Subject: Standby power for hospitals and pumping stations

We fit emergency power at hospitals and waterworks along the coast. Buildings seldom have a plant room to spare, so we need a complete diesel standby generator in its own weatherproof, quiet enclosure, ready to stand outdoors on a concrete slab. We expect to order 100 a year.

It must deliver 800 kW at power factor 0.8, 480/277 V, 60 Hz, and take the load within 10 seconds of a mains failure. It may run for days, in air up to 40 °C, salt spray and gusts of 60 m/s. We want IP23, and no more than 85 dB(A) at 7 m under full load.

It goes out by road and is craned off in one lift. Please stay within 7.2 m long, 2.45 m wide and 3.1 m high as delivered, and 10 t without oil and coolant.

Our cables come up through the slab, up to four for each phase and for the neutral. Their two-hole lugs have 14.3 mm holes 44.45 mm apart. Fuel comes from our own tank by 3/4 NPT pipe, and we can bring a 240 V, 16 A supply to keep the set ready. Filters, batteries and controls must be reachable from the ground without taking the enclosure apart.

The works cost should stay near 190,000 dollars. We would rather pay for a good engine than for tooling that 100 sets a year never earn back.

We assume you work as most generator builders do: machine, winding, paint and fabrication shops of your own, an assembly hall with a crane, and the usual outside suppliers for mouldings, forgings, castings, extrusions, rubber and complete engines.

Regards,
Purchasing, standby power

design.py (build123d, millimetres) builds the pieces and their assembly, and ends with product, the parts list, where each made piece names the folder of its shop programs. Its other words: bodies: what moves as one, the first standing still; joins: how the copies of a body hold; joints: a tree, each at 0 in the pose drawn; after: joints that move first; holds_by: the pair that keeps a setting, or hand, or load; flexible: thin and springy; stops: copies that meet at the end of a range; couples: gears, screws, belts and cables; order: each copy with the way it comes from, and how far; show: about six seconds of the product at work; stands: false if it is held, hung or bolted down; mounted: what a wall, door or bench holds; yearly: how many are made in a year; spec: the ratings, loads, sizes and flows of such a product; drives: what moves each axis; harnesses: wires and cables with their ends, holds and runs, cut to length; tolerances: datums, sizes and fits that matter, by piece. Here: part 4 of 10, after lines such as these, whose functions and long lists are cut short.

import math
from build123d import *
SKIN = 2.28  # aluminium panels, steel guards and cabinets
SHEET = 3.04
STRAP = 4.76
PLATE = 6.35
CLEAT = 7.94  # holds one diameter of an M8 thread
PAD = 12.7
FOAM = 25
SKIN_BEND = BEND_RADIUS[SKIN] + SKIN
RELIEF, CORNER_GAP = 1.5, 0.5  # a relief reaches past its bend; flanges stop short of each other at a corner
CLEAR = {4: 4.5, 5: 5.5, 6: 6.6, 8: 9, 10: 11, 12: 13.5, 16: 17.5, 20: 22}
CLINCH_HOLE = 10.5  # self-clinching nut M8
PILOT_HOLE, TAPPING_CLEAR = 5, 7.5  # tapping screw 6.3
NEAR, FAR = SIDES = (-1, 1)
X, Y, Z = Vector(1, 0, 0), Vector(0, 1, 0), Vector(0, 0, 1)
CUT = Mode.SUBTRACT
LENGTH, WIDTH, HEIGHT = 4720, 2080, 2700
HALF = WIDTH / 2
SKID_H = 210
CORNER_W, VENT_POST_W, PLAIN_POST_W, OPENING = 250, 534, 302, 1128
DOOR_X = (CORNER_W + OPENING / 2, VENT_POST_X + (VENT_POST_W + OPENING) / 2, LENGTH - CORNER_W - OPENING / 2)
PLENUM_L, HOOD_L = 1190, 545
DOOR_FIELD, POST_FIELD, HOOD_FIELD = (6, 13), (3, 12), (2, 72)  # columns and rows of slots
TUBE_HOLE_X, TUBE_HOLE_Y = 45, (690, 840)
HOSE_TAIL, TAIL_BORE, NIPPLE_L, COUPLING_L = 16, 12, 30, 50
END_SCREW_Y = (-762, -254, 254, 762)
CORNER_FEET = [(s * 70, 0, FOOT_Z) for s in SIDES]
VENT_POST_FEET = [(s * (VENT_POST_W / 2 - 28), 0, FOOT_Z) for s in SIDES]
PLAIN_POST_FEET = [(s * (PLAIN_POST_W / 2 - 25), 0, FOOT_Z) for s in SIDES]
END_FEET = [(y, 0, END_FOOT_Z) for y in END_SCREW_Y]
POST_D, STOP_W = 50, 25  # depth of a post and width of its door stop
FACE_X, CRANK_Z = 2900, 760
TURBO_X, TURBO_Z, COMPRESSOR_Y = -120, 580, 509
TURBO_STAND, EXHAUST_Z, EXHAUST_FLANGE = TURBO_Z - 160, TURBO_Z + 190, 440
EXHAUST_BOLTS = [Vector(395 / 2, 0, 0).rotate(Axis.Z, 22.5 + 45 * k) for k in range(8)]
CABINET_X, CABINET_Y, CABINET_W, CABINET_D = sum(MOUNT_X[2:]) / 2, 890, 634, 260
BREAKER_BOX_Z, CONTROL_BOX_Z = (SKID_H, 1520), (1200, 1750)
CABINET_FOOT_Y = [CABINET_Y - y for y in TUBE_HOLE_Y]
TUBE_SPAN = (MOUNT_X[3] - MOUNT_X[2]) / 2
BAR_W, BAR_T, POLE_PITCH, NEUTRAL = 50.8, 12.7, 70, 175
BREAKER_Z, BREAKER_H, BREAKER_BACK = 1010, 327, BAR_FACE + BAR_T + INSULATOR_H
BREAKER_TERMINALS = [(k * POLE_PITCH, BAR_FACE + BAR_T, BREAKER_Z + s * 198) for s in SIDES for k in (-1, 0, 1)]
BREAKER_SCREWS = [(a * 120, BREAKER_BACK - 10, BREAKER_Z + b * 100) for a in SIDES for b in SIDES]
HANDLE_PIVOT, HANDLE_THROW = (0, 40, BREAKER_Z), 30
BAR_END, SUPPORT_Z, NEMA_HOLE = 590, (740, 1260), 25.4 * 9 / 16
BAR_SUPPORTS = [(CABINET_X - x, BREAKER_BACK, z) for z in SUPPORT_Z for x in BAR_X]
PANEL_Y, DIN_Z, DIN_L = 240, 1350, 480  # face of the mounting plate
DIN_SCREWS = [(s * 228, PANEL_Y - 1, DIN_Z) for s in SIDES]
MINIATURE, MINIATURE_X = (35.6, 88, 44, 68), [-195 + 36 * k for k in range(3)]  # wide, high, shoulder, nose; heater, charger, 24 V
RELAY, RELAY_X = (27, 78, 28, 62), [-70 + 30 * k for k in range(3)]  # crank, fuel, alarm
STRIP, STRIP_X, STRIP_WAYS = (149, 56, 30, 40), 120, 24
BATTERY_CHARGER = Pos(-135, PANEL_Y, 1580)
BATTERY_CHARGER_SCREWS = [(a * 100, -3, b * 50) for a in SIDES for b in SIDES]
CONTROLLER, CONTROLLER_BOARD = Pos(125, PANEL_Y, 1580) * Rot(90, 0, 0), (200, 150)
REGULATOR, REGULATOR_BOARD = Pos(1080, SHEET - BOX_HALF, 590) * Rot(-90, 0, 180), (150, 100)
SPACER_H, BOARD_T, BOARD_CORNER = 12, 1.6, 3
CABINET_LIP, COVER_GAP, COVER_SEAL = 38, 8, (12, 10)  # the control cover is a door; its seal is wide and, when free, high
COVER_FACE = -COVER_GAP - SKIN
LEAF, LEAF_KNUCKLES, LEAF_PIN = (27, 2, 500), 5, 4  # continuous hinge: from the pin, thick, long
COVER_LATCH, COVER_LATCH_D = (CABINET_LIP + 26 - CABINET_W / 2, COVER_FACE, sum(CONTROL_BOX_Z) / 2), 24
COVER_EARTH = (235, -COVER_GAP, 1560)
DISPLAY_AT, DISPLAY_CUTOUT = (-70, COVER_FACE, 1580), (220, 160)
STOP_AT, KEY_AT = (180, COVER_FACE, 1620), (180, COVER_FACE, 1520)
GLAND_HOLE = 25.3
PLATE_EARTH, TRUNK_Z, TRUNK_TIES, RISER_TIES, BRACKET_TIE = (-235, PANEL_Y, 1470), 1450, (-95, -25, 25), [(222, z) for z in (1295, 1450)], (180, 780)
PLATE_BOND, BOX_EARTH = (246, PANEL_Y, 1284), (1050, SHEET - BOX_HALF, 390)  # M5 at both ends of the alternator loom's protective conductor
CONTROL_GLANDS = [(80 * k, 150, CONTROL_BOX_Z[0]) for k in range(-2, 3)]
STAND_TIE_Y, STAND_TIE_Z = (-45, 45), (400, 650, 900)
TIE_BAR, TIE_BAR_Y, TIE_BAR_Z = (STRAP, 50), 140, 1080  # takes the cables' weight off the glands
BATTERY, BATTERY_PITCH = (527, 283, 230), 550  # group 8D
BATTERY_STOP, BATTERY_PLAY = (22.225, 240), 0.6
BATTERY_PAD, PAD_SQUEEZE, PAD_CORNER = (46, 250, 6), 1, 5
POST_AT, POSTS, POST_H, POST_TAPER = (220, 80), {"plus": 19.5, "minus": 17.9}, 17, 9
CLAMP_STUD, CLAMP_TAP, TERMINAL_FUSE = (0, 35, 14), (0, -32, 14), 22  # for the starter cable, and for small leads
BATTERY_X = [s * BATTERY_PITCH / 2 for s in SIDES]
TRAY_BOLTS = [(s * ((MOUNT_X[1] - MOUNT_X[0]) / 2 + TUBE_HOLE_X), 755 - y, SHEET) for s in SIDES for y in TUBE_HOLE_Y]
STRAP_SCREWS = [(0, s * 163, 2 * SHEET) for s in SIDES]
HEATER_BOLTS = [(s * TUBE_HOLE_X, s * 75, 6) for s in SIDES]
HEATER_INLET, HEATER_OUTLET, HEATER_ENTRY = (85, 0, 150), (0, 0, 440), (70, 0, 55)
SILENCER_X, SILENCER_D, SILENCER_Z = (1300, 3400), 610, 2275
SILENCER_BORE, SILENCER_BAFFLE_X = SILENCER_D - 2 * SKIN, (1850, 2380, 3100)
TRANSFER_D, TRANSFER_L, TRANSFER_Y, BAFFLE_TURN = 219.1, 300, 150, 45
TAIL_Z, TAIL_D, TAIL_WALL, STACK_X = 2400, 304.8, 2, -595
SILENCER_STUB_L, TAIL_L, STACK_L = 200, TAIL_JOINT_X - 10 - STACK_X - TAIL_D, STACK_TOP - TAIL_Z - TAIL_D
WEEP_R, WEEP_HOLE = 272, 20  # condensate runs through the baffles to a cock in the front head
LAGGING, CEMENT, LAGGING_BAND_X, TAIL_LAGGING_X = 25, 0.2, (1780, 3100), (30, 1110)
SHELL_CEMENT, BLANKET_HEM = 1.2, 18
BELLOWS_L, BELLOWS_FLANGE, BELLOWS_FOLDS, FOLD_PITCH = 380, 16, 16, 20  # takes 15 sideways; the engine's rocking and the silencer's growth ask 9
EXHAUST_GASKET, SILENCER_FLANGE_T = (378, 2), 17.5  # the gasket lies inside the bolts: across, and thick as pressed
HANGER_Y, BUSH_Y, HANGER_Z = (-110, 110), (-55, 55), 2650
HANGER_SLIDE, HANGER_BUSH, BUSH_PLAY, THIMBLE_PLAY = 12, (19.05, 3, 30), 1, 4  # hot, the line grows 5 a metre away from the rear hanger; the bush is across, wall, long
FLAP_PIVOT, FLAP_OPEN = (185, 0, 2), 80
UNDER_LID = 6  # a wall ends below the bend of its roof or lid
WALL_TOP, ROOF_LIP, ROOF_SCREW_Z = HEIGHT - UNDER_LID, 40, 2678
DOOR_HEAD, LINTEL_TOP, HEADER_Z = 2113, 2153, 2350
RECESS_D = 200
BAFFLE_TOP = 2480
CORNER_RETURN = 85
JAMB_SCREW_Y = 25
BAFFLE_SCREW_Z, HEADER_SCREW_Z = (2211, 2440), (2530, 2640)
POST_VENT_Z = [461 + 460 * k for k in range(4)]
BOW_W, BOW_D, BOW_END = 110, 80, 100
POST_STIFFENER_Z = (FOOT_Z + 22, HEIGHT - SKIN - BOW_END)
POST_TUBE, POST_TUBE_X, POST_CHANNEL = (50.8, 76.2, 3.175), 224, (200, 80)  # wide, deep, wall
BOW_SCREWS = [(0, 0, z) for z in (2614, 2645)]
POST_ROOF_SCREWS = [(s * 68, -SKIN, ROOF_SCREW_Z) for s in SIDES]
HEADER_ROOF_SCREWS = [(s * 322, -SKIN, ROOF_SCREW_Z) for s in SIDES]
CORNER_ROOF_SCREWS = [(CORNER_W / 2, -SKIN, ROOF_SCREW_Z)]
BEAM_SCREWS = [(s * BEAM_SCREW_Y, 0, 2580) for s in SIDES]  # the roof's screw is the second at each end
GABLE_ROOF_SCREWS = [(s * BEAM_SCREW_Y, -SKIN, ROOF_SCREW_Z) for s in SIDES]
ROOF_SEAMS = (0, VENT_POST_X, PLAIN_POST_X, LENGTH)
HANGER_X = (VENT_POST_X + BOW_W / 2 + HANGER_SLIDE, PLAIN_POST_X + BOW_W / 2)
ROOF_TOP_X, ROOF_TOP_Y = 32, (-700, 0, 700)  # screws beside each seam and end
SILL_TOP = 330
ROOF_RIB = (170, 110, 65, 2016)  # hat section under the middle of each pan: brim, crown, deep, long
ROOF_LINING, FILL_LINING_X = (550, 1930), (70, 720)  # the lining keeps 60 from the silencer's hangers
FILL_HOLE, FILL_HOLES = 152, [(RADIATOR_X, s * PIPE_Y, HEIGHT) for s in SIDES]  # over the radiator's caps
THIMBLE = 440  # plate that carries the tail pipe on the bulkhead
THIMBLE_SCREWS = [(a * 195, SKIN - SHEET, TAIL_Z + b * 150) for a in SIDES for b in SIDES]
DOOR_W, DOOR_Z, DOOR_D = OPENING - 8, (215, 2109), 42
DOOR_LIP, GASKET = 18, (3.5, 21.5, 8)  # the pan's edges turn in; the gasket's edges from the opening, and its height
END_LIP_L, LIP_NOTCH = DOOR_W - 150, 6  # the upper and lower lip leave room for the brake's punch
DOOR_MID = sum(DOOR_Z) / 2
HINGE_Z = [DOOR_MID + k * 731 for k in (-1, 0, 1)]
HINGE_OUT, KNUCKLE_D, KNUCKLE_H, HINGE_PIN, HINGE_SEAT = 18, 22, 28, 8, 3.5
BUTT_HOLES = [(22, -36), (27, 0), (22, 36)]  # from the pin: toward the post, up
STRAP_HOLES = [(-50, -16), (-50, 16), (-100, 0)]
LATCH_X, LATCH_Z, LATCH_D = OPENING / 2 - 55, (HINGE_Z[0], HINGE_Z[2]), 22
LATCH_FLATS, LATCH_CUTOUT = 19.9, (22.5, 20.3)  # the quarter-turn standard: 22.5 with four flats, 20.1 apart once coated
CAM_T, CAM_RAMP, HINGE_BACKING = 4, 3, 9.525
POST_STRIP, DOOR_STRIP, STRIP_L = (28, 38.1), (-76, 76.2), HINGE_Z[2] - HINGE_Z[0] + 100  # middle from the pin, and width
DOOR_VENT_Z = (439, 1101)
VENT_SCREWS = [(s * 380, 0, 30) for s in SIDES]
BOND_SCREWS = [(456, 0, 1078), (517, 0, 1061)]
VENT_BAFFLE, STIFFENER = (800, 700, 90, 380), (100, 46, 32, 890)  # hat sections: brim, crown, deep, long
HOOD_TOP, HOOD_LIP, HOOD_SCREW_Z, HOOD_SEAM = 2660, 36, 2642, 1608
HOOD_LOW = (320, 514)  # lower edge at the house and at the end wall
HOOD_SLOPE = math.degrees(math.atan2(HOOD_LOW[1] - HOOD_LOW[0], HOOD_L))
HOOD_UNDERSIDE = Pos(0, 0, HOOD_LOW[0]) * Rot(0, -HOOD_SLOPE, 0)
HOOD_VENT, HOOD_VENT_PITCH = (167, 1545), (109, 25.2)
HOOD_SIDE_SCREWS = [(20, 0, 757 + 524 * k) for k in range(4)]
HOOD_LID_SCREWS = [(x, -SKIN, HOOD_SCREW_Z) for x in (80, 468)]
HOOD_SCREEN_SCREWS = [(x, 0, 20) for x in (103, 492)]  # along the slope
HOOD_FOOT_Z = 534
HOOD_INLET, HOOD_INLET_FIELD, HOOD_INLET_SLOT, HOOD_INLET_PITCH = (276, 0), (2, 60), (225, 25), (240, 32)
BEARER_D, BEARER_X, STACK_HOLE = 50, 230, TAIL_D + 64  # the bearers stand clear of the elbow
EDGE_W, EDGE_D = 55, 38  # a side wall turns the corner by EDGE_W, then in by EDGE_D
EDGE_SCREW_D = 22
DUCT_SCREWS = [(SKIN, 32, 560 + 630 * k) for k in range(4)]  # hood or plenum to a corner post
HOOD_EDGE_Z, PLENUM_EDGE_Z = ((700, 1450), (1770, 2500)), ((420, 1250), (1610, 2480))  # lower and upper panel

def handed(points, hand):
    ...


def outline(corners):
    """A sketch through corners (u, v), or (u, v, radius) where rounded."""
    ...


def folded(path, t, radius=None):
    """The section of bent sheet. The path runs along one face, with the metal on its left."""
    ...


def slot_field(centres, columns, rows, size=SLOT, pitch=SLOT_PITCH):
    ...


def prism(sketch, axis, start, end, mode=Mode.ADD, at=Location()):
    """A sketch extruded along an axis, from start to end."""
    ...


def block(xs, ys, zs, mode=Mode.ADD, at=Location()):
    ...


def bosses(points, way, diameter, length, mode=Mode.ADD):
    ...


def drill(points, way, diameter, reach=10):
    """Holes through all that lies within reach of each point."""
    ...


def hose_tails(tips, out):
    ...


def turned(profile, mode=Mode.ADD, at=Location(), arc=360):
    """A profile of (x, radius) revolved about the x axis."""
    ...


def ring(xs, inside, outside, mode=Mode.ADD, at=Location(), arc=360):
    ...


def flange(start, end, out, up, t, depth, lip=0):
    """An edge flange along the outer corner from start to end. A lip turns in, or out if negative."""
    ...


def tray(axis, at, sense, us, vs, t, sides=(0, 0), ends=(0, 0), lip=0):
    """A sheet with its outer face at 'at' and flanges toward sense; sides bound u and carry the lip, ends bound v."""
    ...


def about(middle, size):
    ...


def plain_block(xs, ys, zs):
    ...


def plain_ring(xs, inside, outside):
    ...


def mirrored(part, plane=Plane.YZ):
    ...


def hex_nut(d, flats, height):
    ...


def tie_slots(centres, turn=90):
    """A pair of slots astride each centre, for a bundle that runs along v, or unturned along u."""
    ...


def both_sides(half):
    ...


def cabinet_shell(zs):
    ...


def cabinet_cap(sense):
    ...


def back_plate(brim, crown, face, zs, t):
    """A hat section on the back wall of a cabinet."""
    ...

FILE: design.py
def make_breaker_bracket():
    with BuildPart() as bracket:
        back_plate(560, 440, BREAKER_BACK, (700, 1165), CLEAT)
        block((-NEUTRAL - 21, POLE_PITCH + 21), (BREAKER_BACK, BREAKER_BACK + CLEAT), (BREAKER_Z, SUPPORT_Z[1] + 21))  # carries the line bars
        drill(BREAKER_SCREWS, Y, 6, 20)
        drill(BAR_SUPPORTS, Y, 8)
        prism(tie_slots([BRACKET_TIE]), "Y", BREAKER_BACK, BREAKER_BACK + CLEAT, CUT)
    return bracket.part


def breaker_lever(angle, width, mode=Mode.ADD):
    block(about(0, width), (-80, 0), about(0, 20), mode, Pos(HANDLE_PIVOT) * Rot(angle, 0, 0))


def make_breaker():
    with BuildPart() as breaker:
        block(about(0, 3 * POLE_PITCH), (8, BREAKER_BACK), about(BREAKER_Z, BREAKER_H))
        block(about(0, 120), (-6, 8), about(BREAKER_Z, 140))
        block(about(0, 264), (BREAKER_BACK - 10, BREAKER_BACK), about(BREAKER_Z, 230))
        for x, y, z in BREAKER_TERMINALS[:3]:
            block(about(x, 50), (y, y + 15), about(BREAKER_Z, 440))
        drill(BREAKER_TERMINALS, Y, 12, 16)
        drill(BREAKER_SCREWS, Y, CLEAR[6], 11)
        drill([HANDLE_PIVOT], X, 40.1, 20.1)
        for angle in (-HANDLE_THROW / 2, 0, HANDLE_THROW / 2):
            breaker_lever(angle, 40.2, CUT)
    return breaker.part


def make_breaker_handle():
    with BuildPart() as handle:
        bosses([Vector(HANDLE_PIVOT) - X * 20], X, 40, 40)
        breaker_lever(HANDLE_THROW / 2, 40)
    return handle.part


def make_control_cabinet():
    with BuildPart() as shell:
        cabinet_shell(CONTROL_BOX_Z)
    return shell.part


def make_control_cabinet_floor():
    with BuildPart() as floor:
        cabinet_cap(1)
        drill([(x, y, 0) for x, y, _ in CONTROL_GLANDS], Z, GLAND_HOLE)
    return floor.part


def make_control_cover():  # laps over the cabinet on three sides
    lap = SKIN + 2
    with BuildPart() as cover:
        tray("Y", COVER_FACE, 1, (-CABINET_W / 2 - lap, CABINET_W / 2 - 5), (CONTROL_BOX_Z[0] - lap, CONTROL_BOX_Z[1] + lap), SKIN, (22, 0), (22, 22))
        block(about(0, DISPLAY_CUTOUT[0]), (0, SKIN), about(0, DISPLAY_CUTOUT[1]), CUT, Pos(DISPLAY_AT))
        drill([Vector(DISPLAY_AT) + p for p in display_screws()], Y, 4)
        drill([COVER_EARTH], Y, 5)
        drill([STOP_AT, KEY_AT], Y, 22.5)  # 22 mm devices
        latch_cutouts([COVER_LATCH])
    return cover.part


def make_cover_seal():  # drawn free; it is thicker along top and floor, which lie behind the lips
    (width, height), opening = COVER_SEAL, CABINET_W - 2 * CABINET_LIP
    low, high = CONTROL_BOX_Z[0] + 10, CONTROL_BOX_Z[1] - 10
    with BuildPart() as seal:
        block(about(0, opening + 2 * width + 4), (-COVER_GAP, height - COVER_GAP), (low, high))
        block(about(0, opening - 2), (-COVER_GAP, height - COVER_GAP + SKIN), (low, high))
        block(about(0, opening + 4), (-COVER_GAP, height), (low + width, high - width), CUT)
    return seal.part


def hinge_leaf(face, knuckles, bore):
    """A leaf that lies toward -x, on that side of the pin."""
    (width, t, length), r = LEAF, COVER_GAP / 2
    ys, pitch = (face * r, face * (r - t)), length / LEAF_KNUCKLES
    with BuildPart() as leaf:
        block((-width, -r - 0.5), ys, about(0, length))
        for k in knuckles:
            zs = about((k + 0.5) * pitch - length / 2, pitch - 0.1)
            bosses([(0, 0, zs[0])], Z, 2 * r, zs[1] - zs[0])
            block((-width, 0), ys, zs)
            if face == 1:  # stop for the open cover
                prism(outline([(r - 1, 1), (r - 1, -1), (r, -1), (r, -9.5), (r + t, -9.5), (r + t, 1)]), "Z", *zs)
        drill([(0, 0, 0)], Z, bore, length)
    return leaf.part


def make_cabinet_hinge_leaf():
    return hinge_leaf(1, range(0, LEAF_KNUCKLES, 2), LEAF_PIN - 0.02)


def make_cover_hinge_leaf():
    return hinge_leaf(-1, range(1, LEAF_KNUCKLES, 2), LEAF_PIN + 0.1)


def make_cover_hinge_pin():
    with BuildPart() as pin:
        Cylinder(LEAF_PIN / 2, LEAF[2])
    return pin.part


def make_control_stand():
    ys = [y - sum(CABINET_FOOT_Y) / 2 for y in CABINET_FOOT_Y]
    with BuildPart() as stand:
        tray("X", CABINET_W / 2, 1, about(0, 206), (SKID_H, CONTROL_BOX_Z[0] + 300), SHEET, (55, 55), (55, 0))
        drill([(TUBE_SPAN + TUBE_HOLE_X, y, SKID_H) for y in ys], Z, CLEAR[10])
        prism(tie_slots([(y, z) for y in STAND_TIE_Y for z in STAND_TIE_Z]), "X", CABINET_W / 2, CABINET_W / 2 + SHEET, CUT)
    return stand.part


def make_tie_bar():
    with BuildPart() as strip:
        block(about(0, CABINET_W), *[about(0, size) for size in TIE_BAR])
        prism(tie_slots([(x, 0) for x, _, _ in CONTROL_GLANDS]), "Y", *about(0, TIE_BAR[0]), CUT)
    return strip.part


def board_holes(size):
    return [(a * (size[0] / 2 - 6), b * (size[1] / 2 - 6), 0) for a in SIDES for b in SIDES]


def make_mounting_plate():
    with BuildPart() as plate:
        back_plate(590, 530, PANEL_Y, (1270, 1690), SKIN)
        drill([*DIN_SCREWS, PLATE_EARTH, PLATE_BOND] + [(BATTERY_CHARGER * Pos(p)).position for p in BATTERY_CHARGER_SCREWS], Y, 5)
        drill([(CONTROLLER * Pos(p)).position for p in board_holes(CONTROLLER_BOARD)], Y, 4)
        for slots in (tie_slots([(x, TRUNK_Z) for x in TRUNK_TIES], 0), tie_slots(RISER_TIES)):
            prism(slots, "Y", PANEL_Y, PANEL_Y + SKIN, CUT)
    return plate.part

def bare_board(size):
    with BuildPart() as board:
        with BuildSketch():
            RectangleRounded(*size, BOARD_CORNER)
        extrude(amount=BOARD_T)
        drill(board_holes(size), Z, 4.3)
    return board.part


def make_controller_board():
    return bare_board(CONTROLLER_BOARD)


def make_regulator_board():
    return bare_board(REGULATOR_BOARD)


def make_board_spacer():
    with BuildPart() as spacer:
        add(hex_nut(4, 7, SPACER_H))
        bosses([(0, 0, SPACER_H - 8)], -Z, 4, SPACER_H - 2)
    return spacer.part


def make_din_rail():
    with BuildPart() as piece:
        half = [(0, 13.5), (-6.5, 13.5), (-6.5, 17.5), (-7.5, 17.5), (-7.5, 12.5), (-1, 12.5)]
        prism(outline(half + [(y, -z) for y, z in half[::-1]]), "X", *about(0, DIN_L))
        drill([(x, 0, 0) for x, _, _ in DIN_SCREWS], Y, 5.3)
    return piece.part


def rail_device(width, height, shoulder, nose):
    """A unit whose foot hooks behind both lips of a 35 mm DIN rail."""
    half = [(-7.5, 17.6), (-6.4, 17.6), (-6.4, 16.5), (-3, 17.6), (-3, height / 2), (-7.5 - shoulder, height / 2), (-7.5 - shoulder, 22.5), (-7.5 - nose, 22.5)]
    with BuildPart() as device:
        prism(outline(half + [(y, -z) for y, z in half[::-1]]), "X", *about(0, width))
    return device.part


def make_miniature_breaker():
    return rail_device(*MINIATURE)


def make_relay():
    return rail_device(*RELAY)


def make_terminal_strip():
    return rail_device(*STRIP)


def make_battery_charger():
    with BuildPart() as charger:
        block(about(0, 216), (-3, 0), about(0, 130))
        block(about(0, 180), (-70, 0), about(0, 130))
        for k in range(-4, 5):
            block(about(18 * k, 8), (-70, -60), about(0, 130), CUT)
        drill(BATTERY_CHARGER_SCREWS, Y, CLEAR[5])
    return charger.part


def display_screws():
    return [(a * 119, -6, b * 80) for a in SIDES for b in SIDES]


def make_display():
    with BuildPart() as display:
        prism(both_sides([(128, -92, 8), (128, 92, 8)]), "Y", -6, 0)
        block(about(0, DISPLAY_CUTOUT[0] - 1), (0, 40), about(0, DISPLAY_CUTOUT[1] - 1))
        block(about(0, 130), (-6, -5), (0, 70), CUT)
        bosses([(36 * k, -6, -50) for k in range(-2, 3)], -Y, 22, 1.5)
        drill(display_screws(), Y, CLEAR[4])
    return display.part


def panel_device():
    turned([(-8, 0), (-8, 15), (0, 15), (0, 11), (45, 11), (45, 0)], at=Rot(0, 0, 90))


def make_stop_button_body():
    with BuildPart() as body:
        panel_device()
        drill([(0, 0, 0)], Y, 12, 25)
        bosses([(0, 10, 0)], Y, 16, 8, CUT)
    return body.part


def make_stop_button_head():
    with BuildPart() as head:
        turned([(-27, 0), (-27, 20, 8), (-13, 20), (-13, 5.95), (10, 5.95), (10, 7.9), (13, 7.9), (13, 0)], at=Rot(0, 0, 90))
    return head.part


def make_mode_switch():
    with BuildPart() as switch:
        panel_device()
        block(about(0, 2), (-8, -2), about(0, 9), CUT)
    return switch.part


def blanking_plug(hole, rim, t):
    r = hole / 2
    with BuildPart() as plug:
        turned([(t, 0), (t, r + rim, t - 1), (0, r + rim), (0, r), (-SKIN, r), (-SKIN, r + 0.8), (-10, r - 0.5), (-10, r - t), (0, r - t), (0, 0)], at=Rot(0, -90, 0))
    return plug.part


def make_entry_plug():
    return blanking_plug(GLAND_HOLE, 4, 3)


def make_cable_gland():
    with BuildPart() as gland:
        add(hex_nut(16, 33, 6))
        turned([(-11, 8), (-11, 12.5), (6, 12.5), (6, 15), (30, 15, 6), (30, 8)], at=Rot(0, -90, 0))
    return gland.part


def make_gland_nut():
    return hex_nut(25, 32, 6)


def post_place(pole):
    return Pos(POST_AT[0], POST_AT[1] * (-1 if pole == "plus" else 1), BATTERY[2])


def battery_post(pole, mode=Mode.ADD, at=Location()):
    d = POSTS[pole]
    turned([(0, 0), (0, d / 2), (POST_H, (d - POST_H / POST_TAPER) / 2), (POST_H, 0)], mode, at * Rot(0, -90, 0))


def post_clamp(pole, fuse=0):
    tap = Vector(CLAMP_TAP) + Z * fuse
    with BuildPart() as clamp:
        with BuildSketch(Plane.XY.offset(2)):
            SlotOverall(100, 30, rotation=90)
        extrude(amount=CLAMP_STUD[2] - 2)
        bosses([(-22, 17, 8)], X, 11, 44)  # pinch bolt
        if fuse:
            block(about(0, 22), about(tap.Y, 22), (CLAMP_TAP[2], tap.Z))
        bosses([CLAMP_STUD], Z, 10, 22)
        bosses([tap], Z, 6, 14)
        battery_post(pole, CUT)
    return clamp.part


def make_plus_post_clamp():
    return post_clamp("plus")


def make_fused_post_clamp():
    return post_clamp("plus", TERMINAL_FUSE)


def make_minus_post_clamp():
    return post_clamp("minus")


def make_battery():
    with BuildPart() as battery:
        block(about(0, BATTERY[0]), about(0, BATTERY[1]), (0, BATTERY[2]))
        chamfer(battery.edges().filter_by(Axis.X).group_by(Axis.Z)[-1], 5)
        for pole in POSTS:
            battery_post(pole, at=post_place(pole))
        bosses([(x, y, BATTERY[2]) for x in (-180, -70, 110) for y in (-60, 60)], Z, 28, 6)
    return battery.part


def make_battery_tray():
    with BuildPart() as piece:
        tray("Z", 0, 1, about(0, 2 * TRAY_BOLTS[-1][0] + 60), about(0, 364), SHEET, (30, 30), (30, 30))
        drill(TRAY_BOLTS, Z, CLEAR[10])
        drill([(x, y, z) for x in BATTERY_X for _, y, z in STRAP_SCREWS], Z, CLINCH_HOLE)
    return piece.part


def make_battery_stop():
    return plain_block(*[about(0, size) for size in BATTERY_STOP], (SHEET, SHEET + PAD))


def make_battery_strap():
    with BuildPart() as strap:
        prism(hat_section(350, BATTERY[1] + BATTERY_PLAY, SHEET, BATTERY[2] + BATTERY_PAD[2] - PAD_SQUEEZE + 2 * SHEET, SHEET), "X", *about(0, 50))
        drill(STRAP_SCREWS, Z, CLEAR[8])
    return strap.part


def make_battery_pad():  # drawn free; the strap squeezes it on to the lid
    with BuildPart() as pad:
        with BuildSketch():
            RectangleRounded(*BATTERY_PAD[:2], PAD_CORNER)
        extrude(amount=BATTERY_PAD[2] / 2, both=True)
    return pad.part


def make_jacket_heater():
    with BuildPart() as heater:
        block(about(0, 120), about(0, 190), (0, 6))
        turned([(0, 0), (0, 55), (110, 55), (110, 45), (HEATER_OUTLET[2] - NIPPLE_L, 45, 20), (HEATER_OUTLET[2] - NIPPLE_L, 0)], at=Rot(0, -90, 0))
        bosses([Vector(HEATER_INLET) - X * NIPPLE_L, HEATER_ENTRY], -X, 28, 30)
        hose_tails([HEATER_INLET], X)
        hose_tails([HEATER_OUTLET], Z)
        drill(HEATER_BOLTS, Z, CLEAR[10])
    return heater.part


# ======================================================================== Exhaust

def make_exhaust_bellows():
    r, rim = TAIL_D / 2, EXHAUST_FLANGE / 2
    start, end = about(BELLOWS_L / 2, BELLOWS_FOLDS * FOLD_PITCH)
    folds = [(start + FOLD_PITCH * (k + along), r + out) for k in range(BELLOWS_FOLDS) for along, out in ((0, 0), (0.3, 18), (0.7, 18))] + [(end, r)]
    with BuildPart() as bellows:
        turned([(0, r - SHEET), (0, rim), (BELLOWS_FLANGE, rim), (BELLOWS_FLANGE, r), *folds, (BELLOWS_L - BELLOWS_FLANGE, r), (BELLOWS_L - BELLOWS_FLANGE, rim), (BELLOWS_L, rim), (BELLOWS_L, r - SHEET)], at=Rot(0, -90, 0))
        drill(EXHAUST_BOLTS, Z, CLEAR[16], BELLOWS_L)
    return bellows.part


def make_exhaust_gasket():
    with BuildPart() as gasket:
        bosses([(0, 0, 0)], Z, *EXHAUST_GASKET)
        drill([(0, 0, 0)], Z, TAIL_D + 4)
    return gasket.part


def make_silencer_shell():
    with BuildPart() as shell:
        ring(SILENCER_X, SILENCER_BORE, SILENCER_D)
        bosses([(FACE_X + TURBO_X, 0, 0)], -Z, TAIL_D, SILENCER_D, CUT)
    return shell.part


def silencer_disc(holes, diameter, weeps):
    with BuildPart() as disc:
        ring(about(0, SHEET), 0, SILENCER_BORE)
        drill(holes, X, diameter)
        drill([way * WEEP_R for way in weeps], X, WEEP_HOLE)
    return disc.part


def make_silencer_front_head():
    return silencer_disc([(0, 0, TAIL_Z - SILENCER_Z)], TAIL_D, [-Z])


def make_silencer_rear_head():
    return plain_ring(about(0, SHEET), 0, SILENCER_BORE)


def make_silencer_baffle():
    return silencer_disc([(0, s * TRANSFER_Y, 0) for s in SIDES], TRANSFER_D, [(-Z).rotate(Axis.X, s * BAFFLE_TURN) for s in SIDES])


def make_transfer_tube():
    return plain_ring(about(0, TRANSFER_L), TRANSFER_D - 2 * SKIN, TRANSFER_D)


def exhaust_tube(length):
    return plain_ring((0, length), TAIL_D - 2 * TAIL_WALL, TAIL_D)


def make_silencer_stub():
    return exhaust_tube(SILENCER_STUB_L)


def silencer_flange_plate(t):
    with BuildPart() as plate:
        ring((SILENCER_FLANGE_T - t, SILENCER_FLANGE_T), TAIL_D, EXHAUST_FLANGE, at=Rot(0, -90, 0))
    return plate.part


def make_silencer_flange():  # faced once it is welded to its stub
    with BuildPart() as piece:
        add(silencer_flange_plate(SILENCER_FLANGE_T))
        drill(EXHAUST_BOLTS, Z, 16, 20)
    return piece.part


def make_silencer_hanger():
    with BuildPart() as hanger:
        prism(both_sides([(160, 200), (160, HANGER_Z - SILENCER_Z + 28, 15)]), "X", 0, PLATE)
        drill([(0, 0, 0)], X, SILENCER_D)
        drill([(0, y, HANGER_Z - SILENCER_Z) for y in HANGER_Y], X, CLEAR[12])
        drill([(0, y, HANGER_Z - SILENCER_Z - BUSH_PLAY / 2) for y in BUSH_Y], X, HANGER_BUSH[0] + BUSH_PLAY)
        drill([(0, 0, HANGER_Z - SILENCER_Z - 15)], X, 35)  # for a lifting hook, until the bows are on
    return hanger.part


def make_hanger_bush():  # the front hanger slides on two of them
    outside, thickness, length = HANGER_BUSH
    return plain_ring((0, length), outside - 2 * thickness, outside)


def make_silencer_jacket_far():  # closed over both heads
    with BuildPart() as jacket:
        ring((SILENCER_X[0] - LAGGING, SILENCER_X[1] + LAGGING), 0, SILENCER_D + 2 * LAGGING, at=Rot(-90, 0, 0), arc=180)
        ring(SILENCER_X, 0, SILENCER_D + SHELL_CEMENT, CUT)
        bosses([(SILENCER_X[0], 0, TAIL_Z - SILENCER_Z)], -X, TAIL_D + 4, LAGGING, CUT)
        block((SILENCER_X[0] - LAGGING, SILENCER_X[0]), about(0, 44), (-SILENCER_D, 22 - WEEP_R), CUT)  # for the drain cock
        bosses([(FACE_X + TURBO_X, 0, 0)], -Z, TAIL_D + 20, SILENCER_D, CUT)
        for x in HANGER_X:  # slits for the hangers
            block(about(x + PLATE / 2, 24), (0, 170), (0, SILENCER_D), CUT)
    return jacket.part


def make_silencer_jacket_near():
    return mirrored(make_silencer_jacket_far(), Plane.XZ)


def make_jacket_band():
    d = SILENCER_D + 2 * LAGGING
    return plain_ring(about(0, 19), d, d + 1.5)


def make_tail_pipe_jacket():
    return plain_ring(TAIL_LAGGING_X, TAIL_D + CEMENT, TAIL_D + 2 * LAGGING)


def make_joint_blanket():  # keeps the heat of the band clamp from the roof's lining; its hem is tucked in between jacket and clamp
    end = TAIL_LAGGING_X[1]
    with BuildPart() as blanket:
        ring((end - 70, SILENCER_X[0] - LAGGING), TAIL_D + 2 * LAGGING, TAIL_D + 4 * LAGGING)
        ring((end, end + BLANKET_HEM), TAIL_D, TAIL_D + 4 * LAGGING)
    return blanket.part


def make_blanket_band():
    d = TAIL_D + 4 * LAGGING
    return plain_ring(about(0, 19), d, d + 1.5)


def make_tail_pipe():
    return exhaust_tube(TAIL_L)


def make_stack():
    return exhaust_tube(STACK_L)


def make_tail_elbow():
    with BuildPart() as elbow:
        with BuildSketch(Plane.YZ):
            Circle(TAIL_D / 2)
            Circle(TAIL_D / 2 - SHEET, mode=CUT)
        revolve(axis=Axis((0, 0, TAIL_D), Y), revolution_arc=90)
    return elbow.part


def make_thimble_plate():  # the pipe lies in its hole and is free to slide
    with BuildPart() as plate:
        block(about(0, THIMBLE), (SKIN - SHEET, SKIN), about(TAIL_Z, THIMBLE))
        drill([(0, 0, TAIL_Z + THIMBLE_PLAY / 2)], Y, TAIL_D + THIMBLE_PLAY)
        drill(THIMBLE_SCREWS, Y, TAPPING_CLEAR)
    return plate.part


def make_exhaust_band_clamp():
    with BuildPart() as clamp:
        ring(about(0, 100), TAIL_D, TAIL_D + 3)
        block(about(0, 100), about(0, 30), (TAIL_D / 2 + 0.5, TAIL_D / 2 + 22))
    return clamp.part


def make_rain_cap_collar():
    x, _, z = FLAP_PIVOT
    with BuildPart() as collar:
        ring((-45, -10), TAIL_D, TAIL_D + 5, at=Rot(0, -90, 0))
        for s in SIDES:
            prism(outline([(TAIL_D / 2 + 0.5, -45), (x + 12, -45), (x + 12, z + 12, 8), (x - 12, z + 12, 8), (x - 12, -10), (TAIL_D / 2 + 0.5, -10)]), "Y", *about(s * 8.2, 4))
        bosses([(x, -10, z)], Y, 8, 20)
        block((40, 46), (-10, 10), (-14, -9), at=Pos(FLAP_PIVOT) * Rot(0, FLAP_OPEN, 0))  # stop for the open flap
    return collar.part


def make_rain_cap_flap():
    x, _, z = FLAP_PIVOT
    with BuildPart() as flap:
        bosses([(0, 0, 0)], Z, TAIL_D + 16, 2)
        prism(outline([(0, 1), (x - 18, 1), (x - 10, z - 9), (x + 90, z - 9), (x + 90, z + 9), (0, z + 9)]), "Y", -6, 6)
        block((x + 55, x + 90), about(0, 110), about(z, 18))  # counterweight
        drill([FLAP_PIVOT], Y, 8.2)
    return flap.part


# ======================================================================== Walls and roof

def hinge_holes(holes, x, hand):
    """The screw holes of the three hinges on a seam at x; hand is 1 where the post lies toward +x."""
    return [(x + hand * u, 0, z + v) for z in HINGE_Z for u, v in holes]


def jamb(x, toward):
    """Trims the door stop above the door's head, and drills the return for baffle and header."""
    block((x - toward * 5, x + toward * 30), (POST_D - SKIN_BEND - RELIEF, POST_D), (DOOR_HEAD - 3, WALL_TOP), CUT)
    drill([(x, JAMB_SCREW_Y, z) for z in BAFFLE_SCREW_Z + HEADER_SCREW_Z], X, PILOT_HOLE)


def post(width, feet):
    edge, stop = width / 2, POST_D - SKIN
    prism(folded([(-edge - STOP_W, stop), (-edge, stop), (-edge, 0), (edge, 0), (edge, stop), (edge + STOP_W, stop)], SKIN), "Z", SKID_H, WALL_TOP)
    for s in SIDES:
        jamb(s * edge, s)
    drill(feet + BOW_SCREWS, Y, CLEAR[8])
    drill(POST_ROOF_SCREWS, Y, CLINCH_HOLE)


def make_vent_post():
    with BuildPart() as piece:
        post(VENT_POST_W, VENT_POST_FEET)
        prism(slot_field([(0, z) for z in POST_VENT_Z], *POST_FIELD), "Y", 0, SKIN, CUT)
    return piece.part


def make_plain_post_near():
    with BuildPart() as piece:
        post(PLAIN_POST_W, PLAIN_POST_FEET)
        drill(hinge_holes(BUTT_HOLES, -PLAIN_POST_W / 2, 1), Y, CLEAR[6])
    return piece.part


def make_plain_post_far():
    return mirrored(make_plain_post_near())


def post_tube(length):
    width, depth, t = POST_TUBE
    with BuildPart() as tube:
        with BuildSketch():
            Rectangle(width, depth)
            Rectangle(width - 2 * t, depth - 2 * t, mode=CUT)
        extrude(amount=length / 2, both=True)
    return tube.part


def make_vent_post_stiffener():  # one each side of the slots
    return post_tube(POST_STIFFENER_Z[1] - POST_STIFFENER_Z[0] - POST_TUBE[0])


def make_vent_post_head():  # lies across both stiffeners, under the roof bow
    return post_tube(2 * POST_TUBE_X + POST_TUBE[0])


def make_plain_post_stiffener():  # closes the post to a box
    half, back = POST_CHANNEL[0] / 2, SKIN + POST_CHANNEL[1]
    with BuildPart() as channel:
        prism(folded([(half, SKIN), (half, back), (-half, back), (-half, SKIN)], SHEET), "Z", *POST_STIFFENER_Z)
    return channel.part


def make_corner_post_left():
    stop = POST_D - SKIN
    with BuildPart() as piece:
        prism(folded([(0, CORNER_RETURN), (0, 0), (CORNER_W, 0), (CORNER_W, stop), (CORNER_W + STOP_W, stop)], SKIN), "Z", SKID_H, WALL_TOP)
        jamb(CORNER_W, 1)
        drill([(CORNER_W / 2 + x, y, z) for x, y, z in CORNER_FEET], Y, CLEAR[8])
        drill(hinge_holes(BUTT_HOLES, CORNER_W, -1), Y, CLEAR[6])
        drill(CORNER_ROOF_SCREWS, Y, CLINCH_HOLE)
        drill(DUCT_SCREWS, X, PILOT_HOLE)
        drill([(0, HALF - y, z) for y, _, z in BEAM_SCREWS + GABLE_ROOF_SCREWS if y > 0], X, CLEAR[8])
    return piece.part


def make_corner_post_right():
    return mirrored(make_corner_post_left())


def make_door_lintel():
    stop = POST_D - SKIN
    with BuildPart() as lintel:
        prism(folded([(30, LINTEL_TOP), (0, LINTEL_TOP), (0, DOOR_HEAD), (stop, DOOR_HEAD), (stop, DOOR_HEAD - STOP_W)], SKIN), "X", *about(0, OPENING - 1))
        for s in SIDES:  # the stop ends short of the jambs' stops
            block((s * (OPENING / 2 - STOP_W - 1), s * OPENING / 2), (POST_D - SKIN_BEND - RELIEF, POST_D + 1), (DOOR_HEAD - STOP_W, DOOR_HEAD + 5), CUT)
    return lintel.part


def make_inlet_baffle():
    with BuildPart() as baffle:
        tray("Y", RECESS_D, -1, about(0, OPENING), (LINTEL_TOP, BAFFLE_TOP), SKIN, (RECESS_D - 6, RECESS_D - 6), (RECESS_D - 10, 0))
        drill([(s * OPENING / 2, JAMB_SCREW_Y, z) for s in SIDES for z in BAFFLE_SCREW_Z], X, TAPPING_CLEAR)
    return baffle.part


def make_header():
    flat, clear = OPENING - 2 * SKIN_BEND, SKIN_BEND + 2 * RELIEF
    with BuildPart() as header:
        tray("Y", 0, 1, about(0, OPENING - 2 * clear), (HEADER_Z, WALL_TOP), SKIN, ends=(STOP_W, STOP_W))
        block(about(0, OPENING - 2), (0, SKIN), (HEADER_Z + clear, BAFFLE_TOP))
        block(about(0, flat), (0, SKIN), (BAFFLE_TOP + 3, WALL_TOP - clear))
        for s in SIDES:
            flange((s * OPENING / 2, 0, BAFFLE_TOP + 3), (s * OPENING / 2, 0, WALL_TOP - clear), X * s, Y, SKIN, 44)
            drill([(s * OPENING / 2, JAMB_SCREW_Y, z) for z in HEADER_SCREW_Z], X, TAPPING_CLEAR)
        drill(HEADER_ROOF_SCREWS, Y, CLINCH_HOLE)
    return header.part


def end_beam(bottom):
    prism(folded([(60, HEIGHT - SKIN), (SKIN, HEIGHT - SKIN), (SKIN, bottom)], SKIN), "X", *about(0, WIDTH - 100))
    drill(BEAM_SCREWS + GABLE_ROOF_SCREWS, Y, CLINCH_HOLE)
    drill([(y, ROOF_TOP_X, HEIGHT) for y in ROOF_TOP_Y], Z, PILOT_HOLE)


def make_rear_beam():
    with BuildPart() as beam:
        end_beam(2555)
    return beam.part


def make_bulkhead():  # closes the house above the radiator
    with BuildPart() as bulkhead:
        end_beam(2080)
        drill([(0, 0, TAIL_Z)], Y, TAIL_D + 70)
        drill(THIMBLE_SCREWS, Y, PILOT_HOLE)
    return bulkhead.part


def make_rear_sill():
    with BuildPart() as sill:
        prism(folded([(40, SILL_TOP), (0, SILL_TOP), (0, SKID_H)], SKIN), "X", *about(0, WIDTH - 2 * CORNER_RETURN - 2))
        drill(END_FEET, Y, CLEAR[8])
    return sill.part


def make_roof_bow():
    with BuildPart() as bow:
        tray("Z", HEIGHT - SKIN, -1, about(0, BOW_W), about(0, WIDTH - 2 * SKIN), SHEET, (BOW_D, BOW_D), (BOW_END, BOW_END))
        drill([(0, s * HALF, z) for s in SIDES for _, _, z in BOW_SCREWS], Y, CLINCH_HOLE)
        drill([(s * ROOF_TOP_X, y, HEIGHT) for s in SIDES for y in ROOF_TOP_Y], Z, 6)
        drill([(BOW_W / 2, y, HANGER_Z) for y in HANGER_Y + BUSH_Y], X, CLEAR[12])
    return bow.part


def roof_side_screws():
    rows = [(x, HEADER_ROOF_SCREWS) for x in DOOR_X] + [(x, POST_ROOF_SCREWS) for x in ROOF_SEAMS[1:3]]
    rows += [(0, CORNER_ROOF_SCREWS), (LENGTH, handed(CORNER_ROOF_SCREWS, -1))]
    return [x + hole[0] for x, holes in rows for hole in holes]


def roof(bay):
    """One roof pan, from the seam or end at its own x = 0."""
    start, span = ROOF_SEAMS[bay], ROOF_SEAMS[bay + 1] - ROOF_SEAMS[bay]
    first, last = bay == 0, bay == 2
    with BuildPart() as pan:
        tray("Z", HEIGHT, -1, (-SKIN if first else 1, span + (SKIN if last else -1)), about(0, WIDTH + 2 * SKIN), SKIN, (ROOF_LIP * first, ROOF_LIP * last), (ROOF_LIP, ROOF_LIP))
        drill([(x - start, s * HALF, ROOF_SCREW_Z) for x in roof_side_screws() if 0 < x - start < span for s in SIDES], Y, CLEAR[8])
        drill([(x, y, HEIGHT) for x in (ROOF_TOP_X, span - ROOF_TOP_X) for y in ROOF_TOP_Y], Z, TAPPING_CLEAR)
        if first:
            drill(FILL_HOLES, Z, FILL_HOLE)
        if first or last:
            drill([(span * last, y, z) for y, _, z in GABLE_ROOF_SCREWS], X, CLEAR[8])
    return pan.part


def make_roof_front():
    return roof(0)


def make_roof_middle():
    return roof(1)


def make_roof_rear():
    return roof(2)


def make_roof_rib():  # its brims run on over the headers
    brim, crown, depth, length = ROOF_RIB
    with BuildPart() as piece:
        prism(hat_section(brim, crown, 0, depth), "Y", *about(0, length))
        for s in SIDES:
            block((s * (crown / 2 + SKIN_BEND + RELIEF), s * brim / 2), about(0, WIDTH - 14), (0, SKIN))
    return piece.part


def make_fill_plug():
    return blanking_plug(FILL_HOLE, 12, 5)


def make_fill_lining():
    with BuildPart() as lining:
        block(FILL_LINING_X, about(0, ROOF_LINING[1]), (HEIGHT - SKIN - FOAM, HEIGHT - SKIN))
        drill(FILL_HOLES, Z, FILL_HOLE + 12, 2 * FOAM)
    return lining.part


def make_roof_seam_tape():
    return plain_block(about(0, 40), about(0, WIDTH - 10), (0, 1))


def make_roof_lining():
    return plain_block(*[about(0, size) for size in ROOF_LINING], (-FOAM, 0))


def make_post_lining():
    back = SKIN + POST_CHANNEL[1]
    return plain_block(about(0, POST_CHANNEL[0] - 16), (back, back + FOAM), (300, 2400))


def make_header_lining():
    return plain_block(about(0, 1060), (SKIN, SKIN + FOAM), (HEADER_Z + 10, HEADER_Z + 310))


# ======================================================================== Doors

def latch_section(diameter, flats):
    with BuildSketch() as section:
        Circle(diameter / 2)
        Rectangle(flats, flats, mode=Mode.INTERSECT)
    return section.sketch


def latch_cutouts(points):
    """Their flats keep the latch's housing from turning."""
    for p in points:
        prism(latch_section(*LATCH_CUTOUT), "Y", 0, SKIN, CUT, Pos(p))


def door(hand):
    """A door pan; hand is 1 where it hinges at +x."""
    tray("Y", 0, 1, about(0, DOOR_W), DOOR_Z, SKIN, (DOOR_D, DOOR_D), (DOOR_D, DOOR_D), DOOR_LIP)
    for s, z in zip(SIDES, DOOR_Z):
        block(about(0, END_LIP_L + 2 * LIP_NOTCH), (DOOR_D - SKIN_BEND - RELIEF, DOOR_D), (z, z - s * SKIN), CUT)
        flange(*[(x, 0, z) for x in about(0, END_LIP_L)], Z * s, Y, SKIN, DOOR_D, DOOR_LIP)
    drill(hinge_holes(STRAP_HOLES, hand * OPENING / 2, hand), Y, CLEAR[6])
    latch_cutouts([(-hand * LATCH_X, 0, z) for z in LATCH_Z])


def door_vents():
    drill([(x, y, z + middle) for middle in DOOR_VENT_Z for x, y, z in VENT_SCREWS], Y, TAPPING_CLEAR)
    prism(slot_field([(0, z) for z in DOOR_VENT_Z], *DOOR_FIELD), "Y", 0, SKIN, CUT)


def make_vented_door_left():
    with BuildPart() as piece:
        door(-1)
        door_vents()
    return piece.part


def make_vented_door_right():
    with BuildPart() as piece:
        door(1)
        drill(BOND_SCREWS, Y, CLEAR[6])
        door_vents()
    return piece.part


def make_plain_door():  # hangs either way up
    with BuildPart() as piece:
        door(1)
    return piece.part


def hat_section(brim, crown, base, top, t=SKIN):
    return folded([(-brim / 2, base), (-crown / 2, base), (-crown / 2, top - t), (crown / 2, top - t), (crown / 2, base), (brim / 2, base)], t)


def make_vent_baffle():  # stops rain and sound behind a slot field
    brim, crown, depth, length = VENT_BAFFLE
    with BuildPart() as baffle:
        prism(hat_section(brim, crown, SKIN, depth), "Z", *about(0, length))
        drill(VENT_SCREWS, Y, PILOT_HOLE)
    return baffle.part


def make_door_stiffener():
    brim, crown, depth, length = STIFFENER
    with BuildPart() as stiffener:
        prism(hat_section(brim, crown, SKIN, depth), "Z", *about(0, length))
    return stiffener.part


def make_door_lining():
    return plain_block(about(0, 860), (SKIN, SKIN + FOAM), about(0, 480))


def make_door_bonding_plate():  # the doors carry nothing electric, so no earth strap is fitted to it
    with BuildPart() as plate:
        block((440, 533), (SKIN + HINGE_BACKING, SKIN + HINGE_BACKING + STRAP), (1045, 1094))
        drill(BOND_SCREWS, Y, 6, 20)
    return plate.part


def make_door_gasket():  # the shut door squeezes it by 28%; drawn free and without its hollow
    stop = POST_D - SKIN
    with BuildPart() as gasket:
        for inset, mode in zip(GASKET, (Mode.ADD, CUT)):
            block(about(0, OPENING - 2 * inset), (stop - GASKET[2], stop), (SKID_H + inset, DOOR_HEAD - inset), mode)
    return gasket.part


def hinge_screw_seats(holes):
    points = [(u, HINGE_OUT - HINGE_SEAT, v) for u, v in holes]
    drill(points, Y, CLEAR[6])
    bosses(points, -Y, 12, 30, CUT)


def make_hinge_butt():
    r = KNUCKLE_D / 2
    with BuildPart() as butt:
        prism(outline([(3, -47, 14), (38, -47, 16), (38, 47, 16), (3, 47, 14)]), "Y", r, HINGE_OUT)
        for z in (-KNUCKLE_H, KNUCKLE_H / 2 + 0.1):
            bosses([(0, 0, z)], Z, KNUCKLE_D, KNUCKLE_H / 2 - 0.1)
            prism(outline([(3, 0), (9, -5), (20, r), (3, r)]), "Z", z, z + KNUCKLE_H / 2 - 0.1)
        bosses([(0, 0, -KNUCKLE_H - 2)], Z, HINGE_PIN, 2 * KNUCKLE_H + 4)
        hinge_screw_seats(BUTT_HOLES)
    return butt.part


def make_hinge_strap():
    r = KNUCKLE_D / 2
    with BuildPart() as strap:
        prism(outline([(-22, -15), (-22, 15), (-52, 29, 40), (-117, 15, 14), (-117, -15, 14), (-52, -29, 40)]), "Y", 5, HINGE_OUT)
        fillet(strap.faces().sort_by(Axis.Y)[0].edges(), 5)
        prism(outline([(0, -r), (0, r), (-42, r), (-42, 5), (-20, -r)]), "Z", *about(0, KNUCKLE_H))
        bosses([(0, 0, -KNUCKLE_H / 2)], Z, KNUCKLE_D, KNUCKLE_H)
        prism(outline([(-20, -r), (-20, 6), (-90, 6), (-60, -5, 80)]), "Z", *about(0, 14))
        drill([(0, 0, 0)], Z, HINGE_PIN + 0.1, KNUCKLE_H)
        hinge_screw_seats(STRAP_HOLES)
    return strap.part


def hinge_backing(size, holes):
    with BuildPart() as strip:
        block(about(*size), (0, HINGE_BACKING), about(0, STRIP_L))
        drill([(x, y, z - DOOR_MID) for x, y, z in hinge_holes(holes, 0, 1)], Y, 6)
    return strip.part


def make_post_hinge_strip():
    return hinge_backing(POST_STRIP, BUTT_HOLES)


def make_door_hinge_strip():
    with BuildPart() as strip:
        add(hinge_backing(DOOR_STRIP, STRAP_HOLES))
        drill([(x - OPENING / 2, y, z - DOOR_MID) for x, y, z in BOND_SCREWS], Y, CLEAR[6])
    return strip.part


def latch_housing(depth):
    end = depth - 10
    with BuildPart() as housing:
        turned([(-20, 0), (0, 0), (0, 17), (-3, 17), (-5, 14), (-20, 14, 2)], at=Rot(0, 0, 90))
        prism(latch_section(LATCH_D, LATCH_FLATS), "Y", 0, end)
        drill([(0, 0, 0)], Y, 14, depth)
        with BuildSketch(Plane.XZ.offset(-end)):  # the quarter that the spindle's lug turns in
            Circle(8.9)
            with Locations((-1.5, 1.5)):
                Rectangle(20, 20, align=(Align.MIN, Align.MAX), mode=Mode.INTERSECT)
        extrude(amount=4, mode=CUT)
    return housing.part


def latch_spindle(depth):
    with BuildPart() as spindle:
        turned([(-24, 0), (depth, 0), (depth, 9), (depth - 9.9, 9), (depth - 9.9, 6.95), (-20, 6.95), (-20, 11), (-24, 11, 1.5)], at=Rot(0, 0, 90))
        block((6, 8.6), (depth - 13.5, depth - 9), about(0, 3))
        block(about(0, 8), (depth, depth + CAM_T - 0.2), about(0, 8))
        block(about(0, 2), (-24, -14), about(0, 9), CUT)  # keyway
        bosses([(0, depth + CAM_T, 0)], -Y, 5, 12, CUT)
    return spindle.part


def make_latch_housing():
    return latch_housing(POST_D)


def make_latch_spindle():
    return latch_spindle(POST_D)


def make_cover_latch_housing():
    return latch_housing(COVER_LATCH_D)


def make_cover_latch_spindle():
    return latch_spindle(COVER_LATCH_D)


def make_cover_latch_cam():  # cranked, to bear behind the cabinet's lip
    grip = SKIN - COVER_FACE
    with BuildPart() as cam:
        prism(folded([(-10, COVER_LATCH_D), (18, COVER_LATCH_D), (18, grip), (45, grip)], CAM_T, 1), "Z", -10, 10)
        block(about(0, 8.1), (COVER_LATCH_D, COVER_LATCH_D + CAM_T), about(0, 8.1), CUT)
        for s in SIDES:  # lead-ins
            prism(outline([(grip, s * 2), (grip + CAM_RAMP, s * 10), (grip, s * 10)]), "X", 24, 45, CUT)
    return cam.part


def make_latch_cam():
    with BuildPart() as cam:
        prism(outline([(-10, -10, 8), (45, -10, 5), (45, 10, 5), (-10, 10, 8)]), "Y", POST_D, POST_D + CAM_T)
        block(about(0, 8.1), (POST_D, POST_D + CAM_T), about(0, 8.1), CUT)
        for s in SIDES:  # lead-ins
            prism(outline([(POST_D, s * 2), (POST_D + CAM_RAMP, s * 10), (POST_D, s * 10)]), "X", 25, 45, CUT)
    return cam.part


def make_panel_nut():
    return hex_nut(LATCH_D, 27, 6)


# ======================================================================== Hood and plenum

def edge_screws(x, heights):
    return [(x, EDGE_W + SKIN, z) for pair in heights for z in pair]

def make_hood_side_near():
    flat, top = HOOD_L - SKIN_BEND, HOOD_TOP - UNDER_LID
    with BuildPart() as side:
        prism(outline([(1, HOOD_LOW[0]), (flat - 1, HOOD_LOW[1]), (flat, HOOD_LOW[1]), (flat, top), (1, top)]), "Y", 0, SKIN)
        flange((HOOD_L, 0, HOOD_LOW[1]), (HOOD_L, 0, top), X, Y, SKIN, EDGE_W, EDGE_D)
        drill(HOOD_SIDE_SCREWS + [(HOOD_UNDERSIDE * Pos(p)).position for p in HOOD_SCREEN_SCREWS], Y, TAPPING_CLEAR)
        drill(HOOD_LID_SCREWS, Y, PILOT_HOLE)
        drill(edge_screws(HOOD_L - EDGE_SCREW_D, HOOD_EDGE_Z), Y, PILOT_HOLE)
        prism(slot_field([HOOD_VENT], *HOOD_FIELD, pitch=HOOD_VENT_PITCH), "Y", 0, SKIN, CUT)
    return side.part


def make_hood_side_far():
    return mirrored(make_hood_side_near())


def make_hood_angle_near():
    with BuildPart() as angle:
        prism(folded([(0, 50), (0, SKIN), (40, SKIN)], SKIN), "Z", 420, 2600)
        drill(HOOD_SIDE_SCREWS, Y, PILOT_HOLE)
        drill(DUCT_SCREWS, X, TAPPING_CLEAR)
    return angle.part


def make_hood_angle_far():
    return mirrored(make_hood_angle_near())


def end_panel(seam, edge, row_z, row_d, edge_z):
    """Half of an end wall, from the level seam to its free edge, where a row of screws holds it."""
    upper, half = edge > seam, HALF - EDGE_W
    with BuildPart() as panel:
        tray("Y", 0, 1, (-half, half), sorted((seam, edge)), SKIN, (EDGE_D, EDGE_D), (EDGE_D, 0) if upper else (0, EDGE_D))
        drill([(y, 0, row_z) for y in END_SCREW_Y], Y, row_d)
        drill([(y, EDGE_SCREW_D, seam) for y in END_SCREW_Y], Z, TAPPING_CLEAR if upper else PILOT_HOLE)
        drill([(s * half, EDGE_SCREW_D, z) for s in SIDES for z in edge_z], X, TAPPING_CLEAR)
    return panel.part


def make_hood_end_lower():
    return end_panel(HOOD_SEAM, HOOD_LOW[1], HOOD_FOOT_Z, TAPPING_CLEAR, HOOD_EDGE_Z[0])


def make_hood_end_upper():
    return end_panel(HOOD_SEAM, HOOD_TOP - UNDER_LID, HOOD_SCREW_Z, PILOT_HOLE, HOOD_EDGE_Z[1])


def make_hood_screen():  # the air inlet under the hood
    slope, end = math.tan(math.radians(HOOD_SLOPE)), HOOD_L - SKIN
    with BuildPart(mode=Mode.PRIVATE) as face:
        tray("Z", 0, 1, (20, 525), about(0, WIDTH - 2 * SKIN), SKIN, (BEARER_D, 0), (EDGE_D, EDGE_D))
        drill([(x, s * HALF, z) for s in SIDES for x, _, z in HOOD_SCREEN_SCREWS], Y, PILOT_HOLE)
    with BuildPart() as screen:
        add(HOOD_UNDERSIDE * face.part)
        prism(folded([(480, HOOD_LOW[0] + 480 * slope), (end, HOOD_LOW[0] + end * slope), (end, HOOD_FOOT_Z + 18)], SKIN), "Y", *about(0, WIDTH - 2 * EDGE_W - 20))
        drill([(end, y, HOOD_FOOT_Z) for y in END_SCREW_Y], X, PILOT_HOLE)
        prism(slot_field([HOOD_INLET], *HOOD_INLET_FIELD, HOOD_INLET_SLOT, HOOD_INLET_PITCH), "Z", -1, SKIN + 1, CUT, HOOD_UNDERSIDE)
    return screen.part


def make_hood_lid():
    with BuildPart() as lid:
        tray("Z", HOOD_TOP, -1, (0.5, HOOD_L + SKIN), about(0, WIDTH + 2 * SKIN), SKIN, (0, HOOD_LIP), (HOOD_LIP, HOOD_LIP))
        drill([(x, s * HALF, z) for s in SIDES for x, _, z in HOOD_LID_SCREWS], Y, TAPPING_CLEAR)
        drill([(HOOD_L, y, HOOD_SCREW_Z) for y in END_SCREW_Y], X, TAPPING_CLEAR)
    return lid.part


def make_hood_side_lining():
    return plain_block(about(0, 210), (SKIN, SKIN + FOAM), (560, 2620))


def make_hood_lid_lining():
    return plain_block((40, 490), about(0, 1900), (HOOD_TOP - SKIN - FOAM, HOOD_TOP - SKIN))
